**Product: upright stationary exercise cycle for the home**

**Who and why**
- Adults who want regular pedalling exercise indoors, in a room used for other things.
- Several people in a household share it, so it must adjust quickly.

**Riding**
- Carries a 100 kg rider, seated or with full weight on one pedal.
- Effort is set while riding, from below 50 W to at least 200 W at 60 pedal turns a minute. The control needs less than 1 N m and keeps its setting.
- Pedalling feels even: at 60 turns a minute and 120 W, speed swings by no more than a quarter within a turn.
- The rider can stop pedalling at once without being driven by the machine.
- Saddle height adjusts over at least 200 mm, in steps of 25 mm or less, without tools.
- The grips' angle can be changed with tools. It holds against 250 N on either grip.
- A display shows speed, time and distance, without mains power.

**Size and safety**
- Floor space: at most 1,050 x 600 mm.
- Mass: at most 32 kg.
- Does not tip with a seated 100 kg rider on a floor sloping 5 degrees in any direction.
- Fingers are kept out of the drive.

**Duty and surroundings**
- Half an hour, five days a week, for five years, at about 120 W: 650 hours.
- Dry rooms, sweat and dust. Must not mark hard floors.

**Must fit**
- Common spare pedals with 1/2 inch x 20 threads.
- Common saddles with a clamp for a 22.2 mm round post.

**Making**
- 20,000 a year.
- We are a maker of welded steel-tube goods. Our largest lathe swings 420 mm.

The designer's answer:

## What the rider does to the machine

The design loads are 1,000 N on the saddle, 1,000 N on one pedal and 250 N on one grip.

At 60 turns a minute, 120 W is a mean crank torque of 19 N m. Leg torque runs from about zero to twice the mean, twice a turn, so about 19 J must be stored and returned each time. That calls for a flywheel, and the 1,050 mm floor length limits where it can go.

## Main choices

| Question | Chosen | Alternative | Why the alternative loses |
|---|---|---|---|
| Storing 19 J | Wheel geared up 3:1 | Same wheel at crank speed | It holds a ninth of the energy; the calculated swing is 170%, not 19% |
| Absorbing 200 W | Strap round the rim | Pad pressed on the rim | 53 N of drag needs 210 N on the pad, with all the heat in a small patch |
| | | Fan | Power follows speed cubed: 200 W at 60 turns is 84 W at 45, whatever the rider wants |
| Base | Two rails beside the wheel | One central beam | It must dive into the 56 mm under the wheel |
| Crank | One forging | Arms cottered to a 16 mm spindle | 130 N m at 8 mm radius puts 16 kN on a cotter |
| Grip angle | Toothed faces | Plain friction faces | They hold about 10 N m; the grip can apply 75 N m |

## Flywheel and chain

The wheel is 410 mm across, which leaves 5 mm a side for casting allowance and tolerance within the lathe's 420 mm. Most of its 11.6 kg lies far from the axle, giving about 0.28 kg m². At 180 turns a minute the swing is 19 J / (0.28 x 18.85²) = 0.19.

A 48-tooth chainring drives a 16-tooth freewheel through a 1/2 x 1/8 inch chain on the left. The freewheel lets the feet stop while the wheel runs on. Adjusters draw the axle forward in open slots to tighten the chain. The chainring is 3 mm thick, with teeth tapering to about 1.5 mm at the tips so that they lead in between the chain's plates.

The crank's weakest place is its 16 mm bar just outside the right bearing thread. A pedal load of 1,000 N bends it with 97 N m and twists it with 130 N m, about 370 MPa combined. It is therefore forged in 42CrMo4. A one-piece crank must be threaded through its bearing shell, so the shell is only 50 mm long and the crank's bends have a 25 mm radius.

## A brake that does not grab

The strap covers 160 degrees of the wheel's front. Its upper end hangs on a spring and cable; its lower end is anchored to the rails. The rim runs from the spring end toward the anchor, so the spring holds the tight side and drag can never exceed the cable's pull.

- Spring rate is about 10 N/mm, from 11 coils of 2.2 mm wire. With 1.5 mm of initial stretch and 16 mm of travel, the pull is 175 N.
- At a friction coefficient of 0.25, drag is 175 x (1 - 1/2.01) = 88 N. At 3.8 m/s that is 334 W, or about 285 W allowing for the strap's give.
- If friction is only 0.2, about 245 W is left. A spring of 7 N/mm would then give about 180 W and miss the 200 W.
- At the lightest setting the pull is 15 N, or about 29 W.

A knob turns a brass nut on an M8 screw that cannot rotate. Torque at the knob is about 0.4 N m with the cable's friction, and thread friction holds the setting. The cost is 12.8 turns from end to end.

## Frame, saddle and grips

The rails pass both sides of the seat tube and spread to two fork legs, with the wheel between them. Uprights slide 198 mm into the legs and are bolted there.

The saddle post is 25.4 mm square, so it cannot twist. Fifteen holes at 20 mm pitch take an 8 mm pin. With the saddle slid fully back, the load acts about 140 mm behind the top of the seat tube: 140 N m / 1,019 mm³ = 137 MPa in S355. The holes go through the side walls, near the neutral axis, where they cost little strength. A 22.2 mm stub on top takes the saddle clamp.

The saddle pan is pressed from 3 mm S355 sheet. In 2 mm its rim would reach an estimated 340 to 380 MPa, against a yield of 355, when the rider sits far forward or on a small patch. The thicker sheet brings that to at most 380 x 2/3 = 253 MPa, for about 0.3 kg more.

Each grip bar carries a crown with twelve 60-degree teeth, giving 30-degree steps. At 75 N m the teeth push apart with about 3.4 kN. A collar tightened to 25 N m presses them together with about 5 kN, and a set screw locks it.

## Materials and processes

| Pieces | Material | Process, and what it asks |
|---|---|---|
| Rails, seat tube, legs, uprights, grip bars | S355 tube | Sawn, drilled, bent; stock sections and one bend radius per piece |
| Feet, head tube | S235 tube | Sawn, then drilled or turned |
| Brackets and plates | S235 sheet, 2 to 4 mm | Blanked; even thickness, holes clear of tight bends |
| Saddle post | S355 tube | Drilled, welded to its stub, chromed |
| Flywheel | Cast iron | Sand-cast, turned; draft, fillets and a boss to chuck by |
| Crank | 42CrMo4 | Forged, threaded, toughened; domed eyes for draft |
| Chainring | S355 sheet | Blanked, teeth turned to a taper, case-hardened |
| Bearing cones | 16MnCr5 | Cold-formed, hardened, ground |
| Collars; knob nut | 6061-T6; brass | Turned from bar |
| Covers, console, knob | ABS | Injection-moulded; even walls and draft |
| Sliding guides | PA6 | Injection-moulded |
| Foot caps and plugs | EPDM | Moulded; beads that strip off the core |
| Saddle rail and springs | Spring steel, 8 and 5.5 mm | Bent soft, then hardened |
| Strap | Polyester webbing | Cut and sewn |

At 20,000 a year, press tools and moulds are justified. The main bought parts are the chain, freewheel, bearings, crank cups, cable, saddle clamp, reed switch, magnet, display, connectors and fasteners. The display runs on two AAA cells. The controller that is to count one pulse per wheel turn isn't in the model yet.

## Order of assembly

1. Weld and coat the frame, handlebar stand and saddle post.
2. Bolt on the capped feet.
3. Press in the cups, feed the crank in from the left, and set its play with the right cone and locknut.
4. Fit the wheel, chain and sensor.
5. Join the sensor lead, bolt on the stand, then fit cable, strap and spring.
6. Fit the covers. The left one passes the crank arm through a slot, which a hatch closes.
7. Fit pedals, grips, console, post and saddle.

## Check against the brief

| Target | Verdict |
|---|---|
| 100 kg on saddle or one pedal | To be tested; the saddle pan's rim is estimated at no more than 253 MPa |
| Below 50 W to at least 200 W | Low end met by calculation, about 29 W plus bearing and chain drag. High end to be tested: 334 W with a rigid strap, about 285 W allowing for give, about 245 W if friction is only 0.2 |
| Control below 1 N m, holds setting | Met by calculation, about 0.4 N m |
| Speed swing within a quarter | Met by calculation, 19% |
| Feet can stop at once | Met, freewheel |
| Saddle 200 mm, steps of 25 mm | Met, 280 mm in 20 mm steps |
| Quick change between riders | To be tried with riders; the saddle takes one pin, the brake up to 12.8 turns. If that proves slow, the knob's screw needs a steeper thread |
| Grips hold 250 N | Met by calculation, 5 kN against 3.4 kN |
| Display without mains | Not shown: the board still needs the switches under its two keys and a controller, chosen and programmed for speed, time and distance. Then to be tested; sensor gap 4 mm |
| 1,050 x 600 mm | Met, about 970 x 505 mm with saddle high and fully back; that leaves 80 mm for the guard ahead of the wheel |
| 32 kg | Met, 29.4 kg, with 2.6 kg left for the guard |
| No tipping at 5 degrees | To be tested; estimated 10 degrees sideways and 8 to 12 backward, about 2 less with the saddle slid back |
| Fingers out of the drive | Chain to be tested with a test finger; missed at the flywheel's front, top, underside and strap, which are open |
| 650 hours at 120 W | To be tested; estimated 900 to 1,400 |
| Sweat and dust; no marks on floors | To be tested; coated frame, grey EPDM caps |
| Spare pedals and saddles | Met, 1/2 inch x 20 and 22.2 mm |
| Lathe swing of 420 mm | Not settled: casting allowance and tolerance together must stay under 5 mm a side on the 410 mm wheel. The foundry has to confirm this, or the wheel must shrink |

**Weak spots that stay open**

- The welds at the crank shell's arm and where the rails meet the legs have little reserve. At a steady 200 W their estimated life falls to 190 to 300 hours. This is a home machine only, and the first frames go on a pedalling rig. Should a weld crack there before 650 hours at 120 W, that joint gets a gusset.
- Tipping limits saddle height. The top hole puts the saddle about 0.85 m from the low pedal, so long-legged riders keep their knees bent. A higher saddle needs the rear foot further back and more holes low in the post; the buyer must be asked what leg length to fit.
- The front of the flywheel and its strap are open ahead of the covers, the wheel's top stands open above them and its underside hangs open below. A fixed guard must close all four, with vents too narrow for a finger. Still to be worked out are its shape round the moving spring and the strap's run to the anchor, its fixings, and how it goes on past the fork legs; the strap's temperature behind it has to be tested.

The model that follows doesn't have this guard. The guard, the display's missing electronics, the foundry's word on the casting allowance and the welds' run on the rig hold up its release.

design.py (build123d, millimetres) builds the pieces and their assembly, and ends with product, the parts list, where each made piece names the folder of its shop programs. Its other words: bodies: what moves as one, the first standing still; joins: how the copies of a body hold; joints: a tree, each at 0 in the pose drawn; stops: copies that meet at the end of a range; couples: gears, screws, belts and cables; followers: pushed along until they touch; springs: their two ends; cables: drawn only; order: each copy with the way it comes from, and how far; show: about six seconds of the product at work; seat: steadied by a rider; carries: the load of its use; yearly: how many are made in a year; spec: the ratings, loads, sizes and flows of such a product; turn: leaves its place by turning. Part 1 of 3:

FILE: design.py
"""Upright exercise cycle with a chain-driven, strap-braked flywheel. The rider faces +x."""
from math import acos, atan2, cos, degrees, hypot, pi, radians, sin, sqrt, tan

from build123d import *


RIGHT, LEFT = SIDES = Rot(90, 0, 0), Rot(-90, 0, 0)  # Z points out of that side
FLIP, ALONG_X = Rot(180, 0, 0), Rot(0, 90, 0)
UP = (Align.CENTER, Align.CENTER, Align.MIN)

# Feet
FOOT_D, FOOT_WALL, FOOT_LENGTH, FOOT_SPACING = 45, 1.5, 384, 778
CAP_D, CAP_DEPTH, CAP_END = 52, 24, 3
PLATE_T, PLATE_LENGTH, PLATE_WRAP = 2.5, 180, 170
PLATE_R = FOOT_D / 2 + PLATE_T
FOOT_BOLTS, REAR_BOLT_ANGLE, FRONT_BOLT_ANGLE = 104, -30, -56
RIVET_NUT_D, RIVET_NUT_LENGTH, CLINCH_HOLE, M8_CLEAR, M6_CLEAR = 11, 16, 8.7, 9, 6.6
RIVET_NUT_HEAD, UPRIGHT_SINK, FOOT_SINK = 12, 12.3, 13.7  # countersinks take the heads under the tubes' faces

# Frame; tubes are (size, wall), and heights run along the leaning tubes
INCH_TUBE, RAIL_TUBE, LEG_TUBE, SEAT_TUBE, TUBE_R = (25.4, 1.6), (25.4, 2), (30, 2), (32, 1.5), 2.5
RAIL_Z, RAIL_RISE, RAIL_Y = 33, 9.5, (SEAT_TUBE[0] + RAIL_TUBE[0]) / 2
RAIL_START, RAIL_BENDS = 14, [(265, 0, 3.3, 100), (466, 0, 0, 0)]  # they spread under the covers
FORK_LEAN, LEG_START, LEG_TOP = 14.5, 19, 528
LEG_Y, LEG_HALF = 56, LEG_TUBE[0] / 2
BRIDGE_DROP, BRIDGE_BEND, BRIDGE_HOLE, BRIDGE_SPAN = 23, 2, 6.2, 2 * (LEG_Y - LEG_HALF)
SEAT_X, SEAT_Z, SEAT_LEAN, SEAT_LENGTH = 124, 532, 14, 482
CRANK_AHEAD, CRANK_BELOW = 68, 307
SHELL_D, SHELL_BORE, SHELL_WIDTH = 57, 51.3, 50  # for American one-piece crank cups, and short enough for the crank's bend to pass
STAY_AT, STAY_T, STAY_W, STAY_FOOT = 400, 4, 42, 92  # it braces the crank shell to both rails
AXLE_BEHIND, AXLE_HEIGHT = 63, 259
AXLE_PLATE_Y, AXLE_PLATE_T, SLOT_HALF, ADJUSTER_END = 49, 4, 5.2, 86
AXLE_PLATE = [(AXLE_BEHIND - LEG_HALF, 48), (26, 48, 8), (-20, 18, 5), (-20, SLOT_HALF, 2), (10, SLOT_HALF, 5)]
PEG_AT, SENSOR_AT, PLATE_HOLE = (35, 36), (35, -36), 8.2  # from the axle
LEAD_IN, LEAD_JOINT, LEAD_OUT, LEAD_HOLE, LEAD_RUN = 190, 300, 892, 10, (-8, 7 - LEG_Y)  # the lead parts inside the right leg
RAIL_VENT, VENT_D = 137, 3  # rails and shell arm breathe into the tubes that close them
TAB_AT, TAB_REACH, TAB_T = -425, 24, 4  # the covers' tab on the seat tube
TAB = [(10, 10, 5), (-TAB_REACH, 10)]
REAR_FOOT = Pos(0, 0, CAP_D / 2) * Rot(0, -RAIL_RISE, 0)
RAILS = Pos(0, 0, RAIL_Z) * Rot(0, -RAIL_RISE, 0)
FORK = Pos(FOOT_SPACING, 0, CAP_D / 2) * Rot(0, -FORK_LEAN, 0)
FEET = [REAR_FOOT * RIGHT * Rot(0, 0, REAR_BOLT_ANGLE), FORK * RIGHT * Rot(0, 0, 90 + FRONT_BOLT_ANGLE)]
SEAT = Pos(SEAT_X, 0, SEAT_Z) * Rot(0, -SEAT_LEAN, 0)
SHELL = SEAT * Pos(CRANK_AHEAD, 0, -CRANK_BELOW)
AXLE = FORK * Pos(-AXLE_BEHIND, 0, AXLE_HEIGHT)
STAY_ROOT = (RAILS * Pos(STAY_AT, 0, RAIL_TUBE[0] / 2)).position
STAY = Plane(STAY_ROOT, SHELL.position - STAY_ROOT, (0, 1, 0)).location * LEFT
STAY_OUTLINE = [(0, STAY_FOOT / 2, 2), (8, STAY_FOOT / 2, 4), (48, STAY_W / 2, 40),
                ((SHELL.position - STAY_ROOT).length - SHELL_D / 2, STAY_W / 2, 2)]
CONNECTOR = FORK * Pos(*LEAD_RUN, LEAD_JOINT)
COVER_TAB = SEAT * Pos(SEAT_TUBE[0] / 2 + TAB_REACH, TAB_T / 2, TAB_AT) * LEFT

# Handlebar
UPRIGHT_START, UPRIGHT_BOLTS = 330, (360, 505)
HEAD_HEIGHT, HEAD_D, HEAD_WALL, HEAD_END = 926, 30, 4, 149
HEAD_THREAD, HEAD_PITCH, SOCKET_D, SOCKET_DEPTH = 22, 1.5, 22.4, 62
HORN_D, HORN_WALL, HORN_START, HORN_RISE, HORN_TWIST = 22.2, 1.5, 90, 28.5, 131
HORN_BENDS = [[(96, 0, 145, 52), (144, k * HORN_TWIST, 61, 52), (92, 0, 0, 0)] for k in (1, -1)]
HEAD_TEETH, TOOTH_RISE, TOOTH_ANGLE, CROWN_D, CROWN_BORE = 12, 1.5, 60, 28, HORN_D + 0.2  # the crowns mesh with the head tube's ends
TEETH_AT, TOOTH_SLOPE = HEAD_END - TOOTH_RISE, degrees(atan2(sin(pi / 2 / HEAD_TEETH), tan(radians(TOOTH_ANGLE / 2))))
GRIP_D, SLEEVE_D, SLEEVE_START, COLLAR_D, COLLAR_R, COLLAR_START, COLLAR_END = 29.5, 42, 70, 43, 6, 131, 173
GRIP_START, COLLAR_MOUTH, COLLAR_SHOULDER, COLLAR_BORE, MOUTH_D = 170, 166, 162, 25.5, 31  # the collar passes the horn's bends
COLLAR_THREAD, COLLAR_CORE, HOOK_AT, HOOK_D, HOOK_DEPTH = 152, 28.4, 142, 4.2, 4  # the hole takes a DIN 1810 B hook spanner
LOCK_AT, LOCK_D, LOCK_PITCH, LOCK_LENGTH, LOCK_POSE = 156.5, 5, 0.8, 6, 45  # the collar's set screw
STAND = FORK * Pos(LEG_HALF - LEG_TUBE[1] - INCH_TUBE[0] / 2, 0)  # the uprights are drawn against the legs' front walls
HEAD = Pos((STAND * Pos(0, 0, HEAD_HEIGHT)).position)
BAR = [HEAD * Rot(0, -HORN_RISE, 0) * side for side in SIDES]
COLLARS = [HEAD * Rot(0, LOCK_POSE, 0) * side for side in SIDES]
LOCKS = [place * Pos(CROWN_D / 2 + LOCK_LENGTH, 0, LOCK_AT) * ALONG_X for place in COLLARS]

# Drive; the crank's locknut is on the right, so the chain runs on the left
# The crank's threads are right-hand on the right and left-hand on the left, so that pedalling keeps them tight
CRANK_D, CRANK_R, CRANK_Y, CRANK_BEND, CRANK_POSE = 16, 130, 80, 25, 166
EYE_D, ARM_END, PEDAL_FACE, PEDAL_SEAT = 20, 143, 86, 18  # the eyes swell round the tapped holes and are domed for draft
LOCK_THREAD, RING_THREAD, CONE_PITCH = 22.2, 23.8, 25.4 / 24  # 7/8 x 24 and 15/16 x 24 left-hand
THREAD_START, THREAD_END, KEYWAY_W, KEYWAY_RUN, KEYWAY_FLOOR = 13, 44, 4, 10, 9.2
RELIEF_W, RELIEF_UNDER = 2, 1.6  # grooves in which the left-hand threads start
BALL_Y, BALL_R, RACE_D, CONE_D, CONE_AF = SHELL_WIDTH / 2 - 6, 4, 30.95, 45, 32
RACE_END, CONE_FLANGE = BALL_Y + BALL_R + 0.03, SHELL_WIDTH / 2 + 2
CONE_START, CONE_END, WASHER_T, LOCKNUT_T, LOCKNUT_AF = BALL_Y - 3.5, 36.5, 1.5, 6, 30
CONE_SINK = 1.5  # the cones' outer mouths clear the chainring's seat and the crank's bend
CHAIN_PITCH, ROLLER_D, RING_TEETH, SPROCKET_TEETH = 12.7, 7.75, 48, 16  # 1/2 x 1/8 chain
CHAIN_Y, TOOTH_T, DRIVE_PIN_R, DRIVE_PIN_D = CONE_END, 3, 33, 8
RING_FACE, WINDOW_R, WINDOW_D = CHAIN_Y + TOOTH_T, 58, 46
TAPER_D, TAPER_END, TAPER_DEPTH = 192, 201, 0.85  # ISO 606 side relief: the chainring's tips lead in between the chain's inner plates
PEDAL_THREAD, PEDAL_PITCH, PEDAL_SCREWED = 12.7, 25.4 / 20, 14.5  # 1/2 x 20, left-hand on the left
PEDAL_LENGTH, PEDAL_W, PEDAL_T, PEDAL_TREAD, PEDAL_HOLES, PEDAL_RECESS, PEDAL_POSE = 79, 50, 22, 37, 29, 16.7, -53
SPINDLE_AF, SPINDLE_HEX, SPINDLE_D, RUN_OUT = 15, 18, 11.8, 1.5
RUN_OUT_DEPTH, RUN_OUT_PLAY = RUN_OUT + 0.5, 0.3  # counterbores in the crank's eyes and the knob's nut take the unthreaded necks
SPINDLE_COLLAR, SPINDLE_FILLET, EYE_SINK = 2, 1, 13.8  # a round shoulder, whose fillet lies in the eye's countersink
SPINDLE_STEP, SPINDLE_GROOVE, GROOVE_D, GROOVE_W = 89.5, 91.4, 7.6, 0.9  # for a washer and a DIN 471 circlip
PEDAL_START, PEDAL_FLOOR, PEDAL_CORED = SPINDLE_HEX + 0.3, SPINDLE_STEP - 0.3, PEDAL_LENGTH - 3
SPINDLE_SHANK = [(SPINDLE_D, SPINDLE_HEX), (9.8, SPINDLE_STEP), (8, SPINDLE_STEP), (8, 94.5)]
WHEEL_D, WHEEL_W, TRACK_D, TRACK_W, FACE_D, WHEEL_POSE = 410, 30, 404, 22, 326, 8
RIB_PITCH, RIBS, WEB_FACE = 20.5, 15, 12
WEB_BACK, RIM_BORE, HUB_D, HUB_BORE, HUB_END, CHUCKING_D, CHUCKING_START = 6, 368, 64, 22, 41.5, 60, 18
FREEWHEEL_THREAD, FREEWHEEL_SEAT, FREEWHEEL_D, FREEWHEEL_W = 34.9, CHAIN_Y - 6.5, 53, 15  # 1.375 x 24 left-hand
AXLE_D, AXLE_END, BEARING_D, BEARING_W, BEARING_Y = 10, 69, 26, 8, 29.5  # bearing 6000
AXLE_BAR, AXLE_PITCH, AXLE_SPACER, BEARING_SEAT = 13, 1.5, (14, 1.8), BEARING_D - 0.01
AXLE_WASHER_Y = AXLE_PLATE_Y - 2  # an ISO 7089 washer carries each spacer across the axle plate's slot
SEAT_FLOOR = BEARING_Y - 0.2  # the axle's nuts can't load the balls
AXLE_SEAT = [(9, AXLE_PLATE_Y - 2), (AXLE_D, AXLE_PLATE_Y - 3), (AXLE_D, BEARING_Y), (AXLE_BAR, BEARING_Y)]
MAGNET_SEAT, MAGNET_D, MAGNET_T, SENSOR_TIP, SENSOR_END = WEB_FACE - 2, 10, 5, 19, 57
GUARD_X, GUARD_T, GUARD_FLANGE, GUARD_BOTTOM, GUARD_TOP = AXLE_BEHIND - LEG_HALF, 2, 26, -55, 48
GUARD_HOLES = [(PEG_AT, 10), (SENSOR_AT, CLINCH_HOLE)]
CRANK = Pos(SHELL.position) * RIGHT * Rot(0, 0, CRANK_POSE)
WHEEL = Pos(AXLE.position) * RIGHT * Rot(0, 0, WHEEL_POSE)
MAGNET = WHEEL.inverse() * AXLE * RIGHT * Pos(SENSOR_AT)
PEDALS = [CRANK * Pos(k * CRANK_R, 0, k * PEDAL_FACE) * Rot(0, 0, PEDAL_POSE - CRANK_POSE) * Rot(90 - k * 90, 0, 0) for k in (1, -1)]

# Covers; points are (x, z) of the product
COVER_WALL, COVER_DRAFT, COVER_Y, PANEL_Y, NOSE_Y = 3, 1, 50, 59, 73
COVER_CENTRE, COVER_R, COVER_SLOPE = (270, 244), 159, 10.7
RAMP_AT, RAMP_LEAN, RAMP_RUN = (437, 266), 18, 27
PANEL_R, PANEL_LEAN, CRANK_HOLE = 47, 15.5, 65
COVER_HEM = [(187, 103), (193, 81), (258, 92), (260, 86), (727.5, 155, 8), (721, 185)]
WHEEL_SLOT_X, WHEEL_SLOT_Y = 461, 21
SPINDLE_HOLE, RIM_SLOT = 32, 47  # on the chain's side no finger passes the crank or the flywheel's web
FLOOR_AT, FLOOR_LENGTH = GUARD_BOTTOM - 3, 340  # the left cover's floor runs under the chain from the guard to the stay
ARM_SLOT, HATCH_SIZE, HATCH_BOSS = (ARM_END + 7, EYE_D + 4), (ARM_END + 17, 50, 2.5), 8  # the left cover goes on over the arm
HATCH_SCREWS = [(x, y) for x in (55, 135) for y in (-19, 19)]
COVER_PILOT, COVER_BOSS = 3.3, 18
COVER_SCREWS = [((132, 240), COVER_Y), ((290, 381), COVER_Y), ((382, 364), COVER_Y), ((400, 140), PANEL_Y)]  # driven from the left
HATCH = RIGHT.inverse() * CRANK * Rot(0, 0, 180)

# Brake
KNOB_LEAN, KNOB_BEHIND, KNOB_D, KNOB_TOP_D, KNOB_HEIGHT, KNOB_GAP = 26, 37, 40, 35, 42, 0.6
BRACKET_W, BRACKET_T, BRACKET_HOLE, HOUSING_W, HOUSING_SCREWS, EAR_T = 53, 4, 11.3, 20, 29, 4
BRACKET = [(KNOB_BEHIND - HEAD_D / 2, BRACKET_W / 2), (-28, BRACKET_W / 2, 25), (-28, -BRACKET_W / 2, 25), (KNOB_BEHIND - HEAD_D / 2, -BRACKET_W / 2)]
NUT_D, NUT_AF, NUT_TOP, NUT_END, THRUST_T = 11, 14, 13, -8.3, 1  # its hexagon keys the knob and bears on a washer on the bracket
NUT_GROOVE, NUT_GROOVE_D, NUT_GROOVE_W = -BRACKET_T - 1.3, 10.5, 1.3  # for a snap ring under the bracket
DRAW_D, DRAW_PITCH, DRAW_LENGTH, DRAW_HEAD, DRAW_HEAD_T, STROKE = 8, 1.25, 28, 14, 6, 16
DRAW_BLANK, DRAW_CORNER, WIRE_HOLE = 7.2, 3, 3.7
DRAW_REST = NUT_END - STROKE
HOUSING_END = DRAW_REST - DRAW_HEAD_T - 2.5
STRAP_W, STRAP_T, STRAP_LAP, LINK_WIRE = 20, 1.5, 30, 4
LINK_BENDS = [(10.8, 0, 125, 4.5), (19.2, 0, 110, 4.5), (19.2, 0, 125, 4.5), (10.8, 0, 0, 0)]
SPRING_D, SPRING_WIRE, SPRING_LENGTH = 15, 2.2, 49
ELBOW_D, ELBOW_BORE, ELBOW_R, ELBOW_TOP, SHEATH_D, FERRULE_D = 6, 4, 12, 13, 5, 5.8
EYE_AT, ELBOW_END, BARREL_AT, PINCH_AT, SPRING_AT = 20.5, 26, 42.5, 47, 56  # from the elbow's corner, along the pull
BRAKE_WIRE_D, PINCH_D, PINCH_LENGTH = 1.5, 4, 4
LINK_AT = SPRING_AT + SPRING_LENGTH + 21.7
ANCHOR_D, ANCHOR_LENGTH, ANCHOR_AT = 8, 90, 430
KNOB = HEAD * Rot(0, -KNOB_LEAN, 0) * Pos(-KNOB_BEHIND, 0, BRACKET_T / 2)
CABLE_STOP = FORK * Pos(0, 0, LEG_TOP - 7)
ANCHOR = RAILS * Pos(ANCHOR_AT, 0, (RAIL_TUBE[0] + ANCHOR_D) / 2)

# Seat post and saddle
POST_TUBE, POST_START, POST_TOP, STUB, STUB_START, STUB_TOP = (25.4, 1.4), -190, 295, (22.2, 2), 257, 319  # 22.2 saddle stub
PIN_AT, PIN_D, POST_HOLE, POST_PITCH = -41, 8, 8.2, 20
POST_HOLES = [PIN_AT + k * POST_PITCH for k in range(-2, 13)]
PIN_TIP, PIN_ROOT, DETENT_AT, DETENT_D, DETENT_DEPTH = -41, 4.5, -34.5, 4, 5.3
DETENT_SEAT = DETENT_D - 0.03
SEAT_PIN = [(0, PIN_TIP), (PIN_D - 2, PIN_TIP), (PIN_D, PIN_TIP + 2), (PIN_D, PIN_ROOT - 3), (PIN_D + 2, PIN_ROOT - 3),
            (PIN_D + 2, PIN_ROOT - 1.5), (0, PIN_ROOT - 1.5)]
GUIDE_LIP, GUIDE_DEPTH, HANDLE = 5.5, 25, (33, 27, 13)
BARB_HOLE, GUIDE_BARB = 8, -19  # the sleeve snaps into a hole of the seat tube's front wall
GLIDE_PIN, GLIDE_PIN_D = 10, 4
GLIDE_FLOOR, GLIDE_SKIRT = 2.5, 18  # the skirt keeps the pin from passing under the post
CLAMP_BEHIND, CLAMP_HEIGHT, CLAMP_RAIL, CLAMP_ALONG, JAW_FACE = 18, 308, 8.5, 24, 28  # its bolt lies under the rider
WIRE_D, WIRE_Y, WIRE_BEND, WIRE_RISE, WIRE_LEVEL, WIRE_SLOPE = 8, 22, 14, 11, 12, 134  # standard 8 mm saddle rails
LOOP_R, LOOP_WRAP = 24, 305
COIL_Y, COIL_WIRE, COIL_PITCH = WIRE_Y + LOOP_R, 5.5, 5.7
COIL_RADII = [16.8, 16.8, 16.8, 16.8, 16.7, 16.2, 15.4, 14.6, 13.8, 13.1, 12.5]  # half turns that pass the loop
# Angle, radius and pitch: a flat top turn, the cone, and a flat eye
COIL = [(90, LOOP_R, 0), (180, LOOP_R, 0), (180, 18, 0), (180, 14.4, 8.5), *[(180, radius, COIL_PITCH) for radius in COIL_RADII],
        (180, 12, 6.4), (180, 8.9, 0), (180, 6, 0)]
COIL_TOP = (WIRE_D + COIL_WIRE) / 2
COIL_START = Rot(0, 0, -90) * Pos(LOOP_R, 0, COIL_TOP)
COIL_TIP = COIL_TOP - sum(pitch * angle / 360 for angle, _, pitch in COIL) - COIL_WIRE / 2
SPACER, SPACER_END, SPRING_BOLT = (14, 3.5), COIL_TIP + COIL_WIRE, 75
WIRE_BENDS = [(0, 0, LOOP_WRAP, LOOP_R), (WIRE_LEVEL, -90, WIRE_RISE, WIRE_BEND), (WIRE_SLOPE, -90, 90, WIRE_BEND),
              (2 * (WIRE_Y - WIRE_BEND), 0, 90, WIRE_BEND), (WIRE_SLOPE, 90, WIRE_RISE, WIRE_BEND), (WIRE_LEVEL, 90, LOOP_WRAP, LOOP_R)]
WIRE_START = Pos(0, -COIL_Y) * Rot(0, 0, LOOP_WRAP) * Plane((0, LOOP_R, 0), (0, -1, 0), (1, 0, 0)).location
PAN = [(-38, 78, 40), (18, 110, 50), (84, 102, 22), (104, 46, 50), (192, 22, 18)]
PAN_T, PAN_RIM, PAN_R = 3, 12, 3
CLIP_T, CLIP_W, CLIP_TAB, CLIP_RIVET, RIVET_HOLE = 2, 16, 14, 10, 4.2
CLIP_GAP, STIRRUP_X, STIRRUP_SPAN = WIRE_D + 0.3, 100, 2 * WIRE_Y + WIRE_D + 1
PAD = [(-52, 0), (-48, 60), (-22, 106), (33, 125), (88, 114), (112, 76), (140, 49), (178, 35), (206, 25), (217, 0)]
# The pad's layers: % of its length, % of its width, height
PAD_PROFILE = [(100.5, 100.5, -22), (100.3, 100.3, -6), (100, 100, 8), (99.3, 99, 20), (97.3, 95.5, 30), (92, 88, 36), (80, 76, 39.5),
               (55, 53, 42.7), (28, 27, 44), (3, 3, 44.3)]
PAD_LOW, PAD_SWEEP, PAD_LAYERS = (68, 13), 510, 30
CLAMP = SEAT * Pos(-CLAMP_BEHIND, 0, CLAMP_HEIGHT)
JAWS = Pos(CLAMP.position) * Rot(0, -WIRE_RISE, 0)
SADDLE = JAWS * Pos(-CLAMP_ALONG, 0, CLAMP_RAIL + WIRE_BEND) * Rot(0, WIRE_RISE, 0) * Pos(-WIRE_LEVEL, 0, -WIRE_BEND)
PIN = SEAT * Pos(0, -SEAT_TUBE[0] / 2, PIN_AT) * Rot(0, SEAT_LEAN, 0) * RIGHT

# Console
CASE, CASE_WALL, CASE_DRAFT, CONSOLE_TILT, CONSOLE_AT = (86, 136, 30), 2, 6, 17, (56, 0, 8)
GRID_AT, GRID_PITCH, GRID_CELLS, GRID_BAR = (4, 24), (5.8, 7.4), 7, 1.6
DISPLAY_AT, DISPLAY_WINDOW, KEYS_AT, KEY_PITCH, KEY_D = (12.5, -35), (17, 30), (-13, -35), 16, 9.5
BOARD, BOARD_Z, BOARD_SCREWS, PILOT, SCREW_CLEAR = (70, 116, 1.6), 19, (61, 106), 2.2, 3.2
BOARD_TOP, SWITCH_TOP, CELLS_X, HOLDER, DOOR_SCREWS = BOARD_Z + BOARD[2], 5.5, 21, (24.6, 53, 12.7), 70
CELL_D, CELL_LENGTH, CELL_PITCH, HOLDER_FLOOR = 10.3, 44.3, 11.6, 1.5  # AAA

SHELF_W, SHELF_T, SHELF_SCREWS = 126, 3, [(x, y) for x in (-19, 19) for y in (-52, 52)]
LEAD_AT, JACK_MOUTH, PLUG_END, PLUG_HOLE = (-28, -35), BOARD_Z - 14.5, -16, 11  # 3.5 mm jack
JACK_PINS = [(LEAD_AT[0], LEAD_AT[1] + y) for y in (6.5, 3.4, -4.9)]
CONSOLE = HEAD * Rot(0, -CONSOLE_TILT, 0) * Pos(CONSOLE_AT)


def at(place, x=0, y=0, z=0):
    return (place * Pos(x, y, z)).position


def way(place, x=0, y=0, z=0):
    return at(place, x, y, z) - at(place)


def side_view(point):
    return point.X, point.Z


def plan_view(point):
    return point.X, point.Y


def both_halves(half):
    return half + [(x, -y, *r) for x, y, *r in reversed(half) if y]

def outline(corners):
    """A face from corners (x, y), or (x, y, radius) where rounded."""
    with BuildSketch() as face:
        Polygon(*[c[:2] for c in corners], align=None)
        for x, y, radius in (c for c in corners if len(c) == 3):
            fillet(face.vertices().sort_by_distance((x, y, 0))[0], radius)
    return face.sketch


def turned(*corners):
    """A solid about Z from corners (diameter, z), or (diameter, z, radius)."""
    with BuildPart() as p:
        with BuildSketch(Plane.XZ):
            add(outline([(d / 2, *rest) for d, *rest in corners]))
        revolve(axis=Axis.Z)
    return p.part


def ring(d, bore, start, end):
    return turned((bore, start), (d, start), (d, end), (bore, end))


def beads(d, crest, *heights):
    """Corners of rings that stand on a round wall, from the top down."""
    return [corner for z in heights for corner in ((d, z + 1), (crest, z + 0.3), (crest, z - 0.3), (d, z - 1))]


def round_tube(stock, start, end):
    return ring(stock[0], stock[0] - 2 * stock[1], start, end)


def sunk_hole(sink):
    """The seat of a rivet nut in a tube's wall."""
    return turned((0, 0), (sink, 0), (RIVET_NUT_D, (RIVET_NUT_D - sink) / 2), (RIVET_NUT_D, -5), (0, -5))


def block(x, y, radius, start, end, draft=0):
    """A block with round corners that narrows from start to end."""
    with BuildPart() as p:
        with BuildSketch(Plane.XY.offset(start)):
            RectangleRounded(x, y, radius)
        extrude(amount=end - start, taper=draft)
    return p.part


def square_section(size, wall):
    with BuildSketch() as face:
        RectangleRounded(size, size, TUBE_R)
        RectangleRounded(size - 2 * wall, size - 2 * wall, TUBE_R - wall, mode=Mode.SUBTRACT)
    return face.sketch


def square_tube(stock, start, end):
    with BuildPart() as p:
        with BuildSketch(Plane.XY.offset(start)):
            add(square_section(*stock))
        extrude(amount=end - start)
    return p.part


def route(bends, place=Location()):
    """Centre line and end of bent stock. It heads along Z and bends toward X; a bend is (feed, turn, angle, radius)."""
    edges = []
    for feed, turn, angle, radius in bends:
        if feed:
            edges.append(Edge.make_line(at(place), at(place, z=feed)))
        place = place * Pos(0, 0, feed) * Rot(0, 0, turn)
        if angle:
            arc = [place * Pos(radius, 0) * Rot(0, angle * k / 2, 0) * Pos(-radius, 0) for k in range(3)]
            edges.append(Edge.make_three_point_arc(*map(at, arc)))
            place = arc[2]
    return Wire(edges), place


def bent(d, bends, place=Location(), bore=0):
    with BuildPart() as p:
        with BuildSketch(Plane(place)):
            Circle(d / 2)
            if bore:
                Circle(bore / 2, mode=Mode.SUBTRACT)
        sweep(path=route(bends, place)[0])
    return p.part


def off_track(place, bar_d, hand):
    """Angle at which the strap leaves the flywheel for a bar that is pulled toward place, and the distance from there."""
    x, z = side_view(at(place) - at(AXLE))
    radius = TRACK_D / 2 + STRAP_T + bar_d / 2
    return degrees(atan2(z, x) + hand * acos(radius / hypot(x, z))), sqrt(x * x + z * z - radius ** 2)


def strap_loop(bar_d, angle=25, ease=10):
    """Slant, its angle, and the two radii of a loop that closes on the strap."""
    radius = (bar_d + STRAP_T) / 2
    return (bar_d - 0.1 - (ease + radius) * (1 - cos(radians(angle)))) / sin(radians(angle)), angle, ease, radius


def strap_bends():
    slant, angle, ease, radius = strap_loop(LINK_WIRE)
    rear_slant, _, _, rear_radius = strap_loop(ANCHOR_D)
    return [(STRAP_LAP, 0, angle, ease), (slant, 180, 180 + angle, radius),
            (PULL_RUN - LINK_AT, 180, PULL_ANGLE - ANCHOR_ANGLE, (TRACK_D + STRAP_T) / 2),
            (ANCHOR_RUN, 180, 180 + angle, rear_radius), (rear_slant, 180, angle, ease), (STRAP_LAP, 0, 0, 0)]


PULL_ANGLE, PULL_RUN = off_track(CABLE_STOP, LINK_WIRE, -1)
ANCHOR_ANGLE, ANCHOR_RUN = off_track(ANCHOR, ANCHOR_D, 1)
PULL = Pos(at(CABLE_STOP)) * Rot(0, 180 - PULL_ANGLE, 0)
STRAP = PULL * Pos((LINK_WIRE + STRAP_T) / 2, 0, LINK_AT) * Rot(0, 0, 180) * route(strap_bends()[:2])[1].inverse()
NOSE = route(WIRE_BENDS, WIRE_START)[0] @ 0.5
PAN_Z = NOSE.Z + CLIP_GAP / 2
STIRRUP_FLOOR = (STIRRUP_X - CLIP_W / 2 - WIRE_LEVEL) * tan(radians(WIRE_RISE)) + WIRE_BEND - (WIRE_BEND + WIRE_D / 2) / cos(radians(WIRE_RISE))
NOSE_CLIP, STIRRUP = (CLIP_GAP, CLIP_GAP), (STIRRUP_SPAN, PAN_Z - STIRRUP_FLOOR)  # inside width and depth
LINK_START = Plane((0, 0.2, 0), (0, 0, -1), (0, 1, 0)).location
RAIL_STARTS = {hand: Plane((RAIL_START, hand * RAIL_Y, 0), (0, hand, 0), (1, 0, 0)) for hand in (-1, 1)}
LEG_BACK = Plane(RAILS.inverse() * FORK * Pos(-LEG_HALF, 0) * ALONG_X)


# ---- Frame

def make_foot():
    with BuildPart() as p:
        add(ring(FOOT_D, FOOT_D - 2 * FOOT_WALL, -FOOT_LENGTH / 2, FOOT_LENGTH / 2))
        with Locations(Plane.YZ.offset(FOOT_D / 2)), GridLocations(0, FOOT_BOLTS, 1, 2):
            add(sunk_hole(FOOT_SINK), mode=Mode.SUBTRACT)
    return p.part


def make_foot_cap():
    bore = FOOT_D + 1
    return turned((0, 0), (bore, 0), *beads(bore, FOOT_D - 1.4, -5, -12, -19), (bore, -CAP_DEPTH), (CAP_D, -CAP_DEPTH),
                  (CAP_D - 0.6, CAP_END, 5), (0, CAP_END))


def make_foot_plate(bolt_angle):
    with BuildPart() as p:
        with BuildSketch(Plane.XZ.rotated((0, 0, -PLATE_WRAP / 2 - bolt_angle))), Locations((PLATE_R - PLATE_T / 2, 0)):
            Rectangle(PLATE_T, PLATE_LENGTH)
        revolve(axis=Axis.Z, revolution_arc=PLATE_WRAP)
        with BuildSketch(Plane.YZ), GridLocations(0, FOOT_BOLTS, 1, 2):
            Circle(M8_CLEAR / 2)
        extrude(amount=FOOT_D, mode=Mode.SUBTRACT)
    return p.part


def make_rail(hand):
    with BuildPart() as p:
        with BuildSketch(RAIL_STARTS[hand]):
            add(square_section(*RAIL_TUBE))
        sweep(path=route(RAIL_BENDS, RAIL_STARTS[hand].location)[0])
        with Locations(RAILS.inverse() * REAR_FOOT * RIGHT):
            Cylinder(PLATE_R, PLATE_LENGTH, mode=Mode.SUBTRACT)
        split(bisect_by=LEG_BACK, keep=Keep.BOTTOM)
    return p.part


def make_seat_tube():
    with BuildPart() as p:
        add(square_tube(SEAT_TUBE, -SEAT_LENGTH, 0))
        with Locations(Pos(0, 0, PIN_AT) * RIGHT):
            Hole(POST_HOLE / 2)
        for height, d in (GUIDE_BARB, BARB_HOLE), (-CRANK_BELOW, VENT_D):
            with Locations(Pos(0, 0, height) * ALONG_X):
                Cylinder(d / 2, SEAT_TUBE[0], align=UP, mode=Mode.SUBTRACT)
    return p.part


def make_cover_tab():
    with BuildPart() as p:
        with BuildSketch():
            add(outline(both_halves(TAB)))
            Circle(4 / 2, mode=Mode.SUBTRACT)
        extrude(amount=-TAB_T)
    return p.part


def make_shell_arm():
    with BuildPart() as p:
        add(square_tube(SEAT_TUBE, SEAT_TUBE[0] / 2 - CRANK_AHEAD, 0))
        Cylinder(SHELL_D / 2, SHELL_WIDTH, rotation=(90, 0, 0), mode=Mode.SUBTRACT)
    return p.part


def make_shell_stay():
    with BuildPart() as p:
        with BuildSketch():
            add(outline(both_halves(STAY_OUTLINE)))
        extrude(amount=STAY_T)
    return p.part


def make_crank_shell():
    with BuildPart() as p:
        add(ring(SHELL_D, SHELL_BORE, -SHELL_WIDTH / 2, SHELL_WIDTH / 2))
        chamfer(p.edges().filter_by(GeomType.CIRCLE), 0.5)
    return p.part


def make_fork_leg():
    with BuildPart() as p:
        add(square_tube(LEG_TUBE, LEG_START, LEG_TOP))
        Cylinder(PLATE_R, PLATE_LENGTH, rotation=(90, 0, 0), mode=Mode.SUBTRACT)
        with Locations(Pos(0, 0, AXLE_HEIGHT) * ALONG_X):
            Hole(M6_CLEAR / 2)
        with Locations(*[Pos(0, 0, z) * ALONG_X for z in UPRIGHT_BOLTS]):
            Cylinder(M8_CLEAR / 2, LEG_HALF, align=UP, mode=Mode.SUBTRACT)
        for height, d in (LEAD_IN, LEAD_HOLE), (RAIL_VENT, VENT_D):
            with Locations(Pos(-LEG_HALF, 0, height) * ALONG_X):
                Cylinder(d / 2, LEG_HALF, mode=Mode.SUBTRACT)
    return p.part


def make_fork_bridge():
    with BuildPart() as p:
        with BuildSketch(Plane.XZ):
            add(outline([(LEG_HALF, 0), (-LEG_HALF, 0, BRIDGE_BEND + PLATE_T), (-LEG_HALF, -BRIDGE_DROP), (PLATE_T - LEG_HALF, -BRIDGE_DROP),
                         (PLATE_T - LEG_HALF, -PLATE_T, BRIDGE_BEND), (LEG_HALF, -PLATE_T)]))
        extrude(amount=BRIDGE_SPAN / 2, both=True)
        Hole(BRIDGE_HOLE / 2)
    return p.part


def make_axle_plate():
    with BuildPart() as p:
        with BuildSketch():
            add(outline(both_halves(AXLE_PLATE)))
            with Locations(PEG_AT, SENSOR_AT):
                Circle(PLATE_HOLE / 2, mode=Mode.SUBTRACT)
        extrude(amount=AXLE_PLATE_T)
    return p.part


def elbow_bends():
    angle = PULL_ANGLE - FORK_LEAN
    corner = ELBOW_R * tan(radians(angle / 2))
    return [(ELBOW_TOP - corner, 0, angle, ELBOW_R), (ELBOW_END - corner, 0, 0, 0)]


def make_cable_elbow():
    """It stops the sheath and turns the wire toward the flywheel's rim."""
    return bent(ELBOW_D, elbow_bends(), bore=ELBOW_BORE)


def make_anchor_bar():
    return ring(ANCHOR_D, 0, -ANCHOR_LENGTH / 2, ANCHOR_LENGTH / 2)


# ---- Handlebar

def make_upright():
    with BuildPart() as p:
        add(square_tube(INCH_TUBE, UPRIGHT_START, HEAD_HEIGHT))
        with Locations(Pos(0, 0, HEAD_HEIGHT) * RIGHT):
            Hole(HEAD_D / 2)
        with Locations(*[Pos(INCH_TUBE[0] / 2, 0, z) * ALONG_X for z in UPRIGHT_BOLTS]):
            add(sunk_hole(UPRIGHT_SINK), mode=Mode.SUBTRACT)
        with BuildSketch(Plane.YZ), Locations((0, LEAD_OUT)):
            Circle(LEAD_HOLE / 2)
        extrude(amount=LEG_HALF, mode=Mode.SUBTRACT)
    return p.part


def tooth_gap():
    """A radial V-groove whose flanks meet on the axis."""
    root, deep = way(Rot(0, TOOTH_SLOPE, 0), x=1), 6
    with BuildPart() as p:
        with BuildSketch(Plane(root * (HEAD_D / 2 - HEAD_WALL - 1), (0, 1, 0), (1, 0, 0))):
            Polygon((0, 0), *[(k * deep * tan(radians(TOOTH_ANGLE / 2)), deep) for k in (1, -1)], align=None)
        extrude(amount=HEAD_WALL + 2, dir=root)
    return p.part


def make_head_tube():
    bore, floor = HEAD_D - 2 * HEAD_WALL, HEAD_END - SOCKET_DEPTH
    with BuildPart() as p:
        add(turned(*both_halves([(HEAD_D, HEAD_END - 1), (HEAD_D - 2, HEAD_END), (SOCKET_D, HEAD_END), (SOCKET_D, floor), (bore, floor)])))
        with Locations(Location(), FLIP), Locations((0, 0, TEETH_AT)), PolarLocations(0, HEAD_TEETH):
            add(tooth_gap(), mode=Mode.SUBTRACT)
    return p.part


def make_horn(side):
    return bent(HORN_D, HORN_BENDS[side], Pos(0, 0, HORN_START), HORN_D - 2 * HORN_WALL)


def make_horn_crown():
    with BuildPart() as p:
        add(ring(CROWN_D, CROWN_BORE, TEETH_AT - TOOTH_RISE, COLLAR_SHOULDER))
        with Locations(Pos(0, 0, TEETH_AT) * FLIP), PolarLocations(0, HEAD_TEETH, 180 / HEAD_TEETH):
            add(tooth_gap(), mode=Mode.SUBTRACT)
    return p.part


def make_head_sleeve():
    return turned((HEAD_D - 2, SLEEVE_START), (SLEEVE_D, SLEEVE_START, 2), (SLEEVE_D, COLLAR_START - 7, 12),
                  (35, COLLAR_START), (HEAD_D - 2, COLLAR_START))


def make_collar():
    """A union nut: drawn up to 25 N m, its shoulder presses the horn's crown into the head tube's teeth, and a set screw locks it to the crown."""
    with BuildPart() as p:
        add(turned((COLLAR_D, COLLAR_START, COLLAR_R), (COLLAR_D, COLLAR_END, COLLAR_R), (MOUTH_D, COLLAR_END), (MOUTH_D, COLLAR_MOUTH),
                   (COLLAR_BORE, COLLAR_MOUTH), (COLLAR_BORE, COLLAR_SHOULDER), (COLLAR_CORE, COLLAR_SHOULDER), (COLLAR_CORE, COLLAR_THREAD),
                   (HEAD_D, COLLAR_THREAD), (HEAD_D, COLLAR_START)))
        for z, d, floor in (LOCK_AT, LOCK_D, 0), (HOOK_AT, HOOK_D, COLLAR_D / 2 - HOOK_DEPTH):
            with Locations(Pos(floor, 0, z) * ALONG_X):
                Cylinder(d / 2, COLLAR_D, align=UP, mode=Mode.SUBTRACT)
    return p.part


def make_end_plug(d=GRIP_D, bore=HORN_D - 2 * HORN_WALL):
    return turned((0, 2.5), (d - 0.2, 2.5, 1.5), (d, 0), (bore - 0.6, 0), *beads(bore - 0.6, bore + 1.2, -4, -8), (bore - 1, -12),
                  (bore - 5, -12), (bore - 5.4, 0, 1), (0, 0))


def make_knob_bracket():
    with BuildPart() as p:
        with BuildSketch():
            add(outline(BRACKET))
            Circle(BRACKET_HOLE / 2, mode=Mode.SUBTRACT)
            with GridLocations(0, HOUSING_SCREWS, 1, 2):
                Circle(4 / 2, mode=Mode.SUBTRACT)
        extrude(amount=-BRACKET_T)
    return p.part


SHELF = both_halves([(3, 42, 2), (38, 42, 3), (38, SHELF_W / 2, 6),
                     (sqrt((HEAD_D / 2) ** 2 - (CONSOLE_AT[2] - SHELF_T) ** 2) - CONSOLE_AT[0], SHELF_W / 2)])
SHELF_HOLES = [(LEAD_AT, PLUG_HOLE + 1), *[(spot, 3.6) for spot in SHELF_SCREWS]]


def make_console_bracket():
    with BuildPart() as p:
        with BuildSketch():
            add(outline(SHELF))
            for centre, d in SHELF_HOLES:
                with Locations(centre):
                    Circle(d / 2, mode=Mode.SUBTRACT)
        extrude(amount=-SHELF_T)
    return p.part


# ---- Drive

def relief(thread, start):
    return ring(thread + 1, thread - RELIEF_UNDER, start, start + RELIEF_W)


def crank_forging(stock=0):
    """Both arms and the spindle, with stock on the seats and on the chainring's face."""
    arm, face = ARM_END - CRANK_BEND - 30, stock - RING_FACE
    seat, lock = RING_THREAD + 2 * stock, LOCK_THREAD + 2 * stock
    with BuildPart() as p:
        add(bent(CRANK_D, [(arm, 0, 90, CRANK_BEND), (2 * (CRANK_Y - CRANK_BEND), 180, 90, CRANK_BEND), (arm, 0, 0, 0)],
                 Plane((-arm - CRANK_BEND, 0, -CRANK_Y), (0, 0, 1), (1, 0, 0)).location))
        with Locations(Location(), Rot(0, 180, 0)), Locations(Pos(ARM_END, 0, CRANK_Y) * ALONG_X):
            add(turned((0, 2), (EYE_D, -1, 2), (EYE_D, -24), (CRANK_D - 1, -70), (0, -70)))
        add(turned((0, THREAD_END + 4), (LOCK_THREAD - 8, THREAD_END + 4), (lock, THREAD_END - stock), (lock, THREAD_START + stock),
                   (LOCK_THREAD - 10, THREAD_START - 5),
                   (RING_THREAD - 10, 5 - THREAD_START), (seat, -THREAD_START - stock), (seat, face + 4 * stock),
                   (38, face), (38, -45, 1.5), (12, -55), (0, -55)))
        with BuildSketch(Plane.XZ):  # lug for the drive pin
            add(outline([(6, -49), (DRIVE_PIN_R + 8, -49, 2), (DRIVE_PIN_R + 8, 3 - RING_FACE, 2), (6, 3 - RING_FACE)]))
        extrude(amount=8, both=True, taper=7)
    return p.part


def make_crank():
    with BuildPart() as p:
        add(crank_forging())
        add(ring(100, RING_THREAD, -RING_FACE, -CHAIN_Y + 1), mode=Mode.SUBTRACT)
        add(relief(RING_THREAD, 0.5 - CHAIN_Y), mode=Mode.SUBTRACT)
        with Locations((DRIVE_PIN_R, 0, -RING_FACE)):
            Cylinder(DRIVE_PIN_D / 2, 24, mode=Mode.SUBTRACT)
        with BuildSketch(Plane.XZ.offset(KEYWAY_FLOOR)), Locations((0, THREAD_END)):  # keyway for the washer
            SlotCenterToCenter(2 * KEYWAY_RUN, KEYWAY_W, rotation=90)
        extrude(amount=5, mode=Mode.SUBTRACT)
        with BuildSketch(Plane.XZ), PolarLocations(0, 2), Locations((CRANK_R, PEDAL_FACE + 5)):
            RectangleRounded(PEDAL_SEAT + 6, 10, 3)
        extrude(amount=EYE_D, both=True, mode=Mode.SUBTRACT)
        with Locations(Location(), Rot(0, 180, 0)), Locations((CRANK_R, 0, PEDAL_FACE)):
            CounterSinkHole(PEDAL_THREAD / 2, EYE_SINK / 2, EYE_D, 90)
            Hole((PEDAL_THREAD + RUN_OUT_PLAY) / 2, RUN_OUT_DEPTH)
    return p.part

def make_cone(thread):
    """Ball race, dust flange and a hexagon for the spanner."""
    with BuildPart() as p:
        add(turned((0, CONE_START), (RACE_D, CONE_START), (RACE_D, RACE_END, BALL_R), (CONE_D, RACE_END), (CONE_D, CONE_FLANGE), (0, CONE_FLANGE)))
        with Locations((0, 0, CONE_FLANGE)):
            add(hexagon(CONE_AF, CONE_END - CONE_FLANGE))
        with Locations((0, 0, CONE_END)):
            CounterSinkHole(thread / 2, thread / 2 + CONE_SINK, counter_sink_angle=90)
    return p.part


def make_locknut():
    return hexagon(LOCKNUT_AF, LOCKNUT_T, LOCK_THREAD)

def pitch_radius(teeth):
    return CHAIN_PITCH / 2 / sin(pi / teeth)


def toothed(teeth):
    """Corners of a sprocket: round seats for the rollers between straight flanks."""
    seat, flank, tip = ROLLER_D / 2 + 0.05, radians(22), pitch_radius(teeth) + 2.8
    root = pitch_radius(teeth) - seat / sin(flank)
    gap = [(tip, (root - tip) * tan(flank)), (root, 0, seat), (tip, (tip - root) * tan(flank))]
    return [(*plan_view(at(place, x, y)), *radius) for place in PolarLocations(0, teeth) for x, y, *radius in gap]


RING_HOLES = [((0, 0), RING_THREAD + 0.2), ((DRIVE_PIN_R, 0), DRIVE_PIN_D),
              *[(plan_view(at(h)), WINDOW_D) for h in PolarLocations(WINDOW_R, 5, 36)]]


def make_sprocket(teeth, holes):
    with BuildPart() as p:
        with BuildSketch():
            add(outline(toothed(teeth)))
            for centre, d in holes:
                with Locations(centre):
                    Circle(d / 2, mode=Mode.SUBTRACT)
        extrude(amount=TOOTH_T)
    return p.part


def make_chainring():
    with BuildPart() as p:
        add(make_sprocket(RING_TEETH, RING_HOLES))
        add(turned((0, 0), (TAPER_D, 0), (TAPER_END, TAPER_DEPTH), (TAPER_END, TOOTH_T - TAPER_DEPTH), (TAPER_D, TOOTH_T), (0, TOOTH_T)),
            mode=Mode.INTERSECT)
    return p.part


def make_pedal_spindle():
    with BuildPart() as p:
        add(turned((0, -PEDAL_SCREWED), (PEDAL_THREAD, -PEDAL_SCREWED), (PEDAL_THREAD, -RUN_OUT), (SPINDLE_D, -RUN_OUT),
                   (SPINDLE_D, 0, SPINDLE_FILLET), (PEDAL_SEAT, 0), (PEDAL_SEAT, SPINDLE_COLLAR), (SPINDLE_D, SPINDLE_COLLAR),
                   *SPINDLE_SHANK, (0, SPINDLE_SHANK[-1][1])))
        add(hexagon(SPINDLE_AF, SPINDLE_HEX))
        add(ring(SPINDLE_D, GROOVE_D, SPINDLE_GROOVE, SPINDLE_GROOVE + GROOVE_W), mode=Mode.SUBTRACT)
    return p.part


def make_pedal():
    start, floor, end = PEDAL_START, PEDAL_FLOOR, PEDAL_START + PEDAL_LENGTH
    with BuildPart() as p:
        with BuildSketch(Plane.XY.offset(start)):
            add(outline(both_halves([(PEDAL_W / 2 + 0.7, 0), (PEDAL_TREAD / 2, PEDAL_T / 2 + 0.3), (-PEDAL_TREAD / 2, PEDAL_T / 2 + 0.3),
                                     (-PEDAL_W / 2 - 0.7, 0)])))
        extrude(amount=PEDAL_LENGTH, taper=0.6)
        with BuildSketch(Plane.XY.offset(start)), PolarLocations(PEDAL_HOLES / 2, 2):  # cored from the crank's side
            add(outline(both_halves([(7.5, 0), (2.5, 8.5), (-10, 8.5), (-5.5, 3)])))
        extrude(amount=PEDAL_CORED, taper=0.6, mode=Mode.SUBTRACT)
        add(turned((0, start), (SPINDLE_D + 0.3, start), (10.1, floor), (PEDAL_RECESS - 0.3, floor), (PEDAL_RECESS, end), (0, end)),
            mode=Mode.SUBTRACT)
        with PolarLocations(PEDAL_HOLES / 2, 2):
            Cylinder(7.5 / 2, end, align=UP, mode=Mode.SUBTRACT)
    return p.part


def make_pedal_cap():
    d = PEDAL_RECESS
    return turned((0, 1.6), (d - 6, 1.6, 4), (d, 0.4), (d, 0), *beads(d - 0.15, d + 0.8, -2.5), (d - 0.3, -4.5),
                  (d - 3.2, -4.5), (d - 3.4, -0.5, 1), (0, -0.5))


def wheel_casting(stock=0):
    """Rim, ribbed web and hub; with stock it is the pattern's shape, drafted from the ribbed face."""
    face, rim = WHEEL_W / 2, WHEEL_D + 2 * stock
    with BuildPart() as p:
        with BuildSketch(Plane.XZ), Locations((0, WEB_FACE)), GridLocations(RIB_PITCH, 0, RIBS, 1):
            Polygon((-2.5, -0.5), (2.5, -0.5), (0.7, 1.3), (-0.7, 1.3), align=None)
        extrude(amount=WHEEL_D / 2, both=True)
        Cylinder(FACE_D / 2 + 2, 2 * WHEEL_W, mode=Mode.INTERSECT)
        add(turned((0, HUB_END + stock), (HUB_D, HUB_END + stock), (HUB_D + 2, WEB_FACE, 4), (FACE_D - 1, WEB_FACE),
                   (FACE_D + 0.4 * stock, face + stock), (rim - 0.2 * stock, face + stock), (rim, WEB_FACE),
                   (rim - 0.7 * stock, -face - stock), (RIM_BORE, -face - stock), (RIM_BORE - 3, WEB_BACK, 5), (HUB_D + 3, WEB_BACK, 5),
                   (HUB_D, -HUB_END - stock), (0, -HUB_END - stock)))
    return p.part


def make_flywheel():
    with BuildPart() as p:
        add(wheel_casting())
        add(ring(WHEEL_D + 2, TRACK_D, -TRACK_W / 2, TRACK_W / 2), mode=Mode.SUBTRACT)
        add([ring(2 * HUB_D, CHUCKING_D, CHUCKING_START, HUB_END), ring(2 * HUB_D, FREEWHEEL_THREAD, -HUB_END, -FREEWHEEL_SEAT)], mode=Mode.SUBTRACT)
        add(relief(FREEWHEEL_THREAD, -FREEWHEEL_SEAT - RELIEF_W), mode=Mode.SUBTRACT)
        add(turned(*both_halves([(0, HUB_END), (BEARING_SEAT + 1, HUB_END), (BEARING_SEAT, HUB_END - 1), (BEARING_SEAT, SEAT_FLOOR),
                                 (HUB_BORE, SEAT_FLOOR)])), mode=Mode.SUBTRACT)
        with Locations(MAGNET * Pos(0, 0, MAGNET_SEAT)):
            Cylinder(MAGNET_D / 2 + 0.1, MAGNET_T, align=UP, mode=Mode.SUBTRACT)
    return p.part


def make_axle():
    return turned(*both_halves([(0, AXLE_END), (AXLE_D, AXLE_END), (AXLE_D, AXLE_PLATE_Y), (AXLE_SEAT[0][0], AXLE_PLATE_Y), *AXLE_SEAT]))


def make_axle_spacer():
    return round_tube(AXLE_SPACER, BEARING_Y + BEARING_W, AXLE_WASHER_Y)


def make_chain_guard():
    """It shuts the way to the sprocket between the left leg and the flywheel's web."""
    x, y, t = GUARD_X, AXLE_PLATE_Y, GUARD_T
    with BuildPart() as p:
        with BuildSketch(Plane.XY.offset(GUARD_BOTTOM)):
            add(outline([(x, 0), (x, y, 2 * t), (x - GUARD_FLANGE, y), (x - GUARD_FLANGE, y - t), (x - t, y - t, t), (x - t, 0)]))
        extrude(amount=GUARD_TOP - GUARD_BOTTOM)
        for centre, d in GUARD_HOLES:
            with Locations(RIGHT * Pos(centre)):
                Hole(d / 2)
    return p.part


# ---- Covers

def cover_body(inset):
    """A cover as a solid, set in from its outer faces; it runs on below the hem."""
    top, ramp = Pos(COVER_CENTRE) * Rot(0, 0, -COVER_SLOPE), Pos(RAMP_AT) * Rot(0, 0, RAMP_LEAN)
    hub, r = Pos(side_view(at(SHELL))), COVER_R - inset
    with BuildPart() as steps:
        Box(2000, 2000, COVER_Y - inset, align=UP)
        with BuildSketch(Plane.XY.offset(COVER_Y - inset)):
            with BuildLine():
                arc = CenterArc(at(hub), PANEL_R - inset, 90 - COVER_SLOPE, 90 + COVER_SLOPE + PANEL_LEAN)
                Polyline(arc @ 1, arc @ 1 + (arc % 1) * 400, arc @ 0 - (arc % 0) * 400, arc @ 0)
            make_face()
        extrude(amount=NOSE_Y - COVER_Y, taper=8)
        with BuildSketch(Plane(ramp * RIGHT)), Locations((inset / 3, -inset)):
            Polygon((-400, PANEL_Y), (0, PANEL_Y), (RAMP_RUN, NOSE_Y), (RAMP_RUN, 100), (-400, 100), align=None)
        extrude(amount=500, both=True, mode=Mode.SUBTRACT)
        with BuildSketch(Plane(ramp * RIGHT)), Locations((inset / 3, -inset)):
            Polygon((0, COVER_Y), (400, COVER_Y), (400, NOSE_Y), (RAMP_RUN, NOSE_Y), align=None)
        extrude(amount=500, both=True)
    with BuildPart() as p:
        with BuildSketch() as plan:
            with BuildLine():
                arc = CenterArc(COVER_CENTRE, r, 90 - COVER_SLOPE, 135 + COVER_SLOPE)
                (x, z), (toe, _) = COVER_HEM[:2]
                Polyline(arc @ 1, (x + inset, z + inset / 2), (2 * toe - x + inset, 59), (800, 59), at(top, 530, r), arc @ 0)
            make_face()
            with Locations(Pos(side_view(at(AXLE))) * Rot(0, 0, FORK_LEAN) * Pos(AXLE_BEHIND - LEG_HALF - 1 - inset + 200, 0)):
                Rectangle(400, 800, mode=Mode.SUBTRACT)
            fillet(plan.vertices().sort_by_distance(at(top, 530, r))[0], 9 - inset)
        extrude(amount=NOSE_Y + 1, taper=COVER_DRAFT)
        add(steps.part, mode=Mode.INTERSECT)
        if not inset:
            walls = p.faces().filter_by(lambda face: face.bounding_box().min.Z < 1 and face.center().Y > COVER_CENTRE[1])
            fillet(walls.edges().filter_by(lambda edge: edge.bounding_box().min.Z > 1), COVER_WALL)
    return p.part


def cover_shell(crank_hole=CRANK_HOLE, slot=400, floor=None):
    with BuildPart() as p:
        add(cover_body(0))
        add(cover_body(COVER_WALL) - floor, mode=Mode.SUBTRACT)
        with BuildSketch(Plane.XY.offset(NOSE_Y + 1)):
            add(outline([(150, 74), *COVER_HEM[2:], (800, 200), (800, 40), (150, 40)]))
        extrude(amount=-NOSE_Y - 2, taper=-COVER_DRAFT, mode=Mode.SUBTRACT)
        with Locations(Pos(side_view(at(SEAT, z=-170))) * Rot(0, 0, SEAT_LEAN)):
            add(block(SEAT_TUBE[0] + 4, 100, 1, 0, SEAT_TUBE[0] / 2 + 1.5, COVER_DRAFT), mode=Mode.SUBTRACT)
        with Locations(side_view(at(SHELL))):
            Hole(crank_hole / 2)
        with Locations((WHEEL_SLOT_X + slot / 2, 250)):
            add(block(slot, 400, 1, 0, WHEEL_SLOT_Y, COVER_DRAFT), mode=Mode.SUBTRACT)
        with Locations(Pos(side_view(at(AXLE))) * Rot(0, 0, FORK_LEAN)):
            with Locations((AXLE_BEHIND, -50)):  # open toward the leg
                add(block(44, 202, 2, 0, NOSE_Y - COVER_WALL, COVER_DRAFT), mode=Mode.SUBTRACT)
            with Locations(PEG_AT):  # peg in the axle plate
                seat = AXLE_PLATE_Y + AXLE_PLATE_T
                add(turned((5.2, seat - 6), (PLATE_HOLE - 0.1, seat - 6), (PLATE_HOLE + 0.4, NOSE_Y - COVER_WALL), (4.6, NOSE_Y - COVER_WALL)))
    return p.part


def make_right_cover():
    with BuildPart() as p:
        add(cover_shell())
        for spot, height in COVER_SCREWS:
            with Locations((*spot, height)):
                add(turned((COVER_PILOT + 0.2, -COVER_BOSS), (8.4, -COVER_BOSS), (9, -COVER_WALL), (COVER_PILOT - 0.2, -COVER_WALL)))
    return p.part


# Each screw's place, the height of the left cover there, and where its well ends
WELLS = [(side_view(at(COVER_TAB)), PANEL_Y, TAB_T / 2), *[(spot, height, COVER_BOSS - height) for spot, height in COVER_SCREWS]]
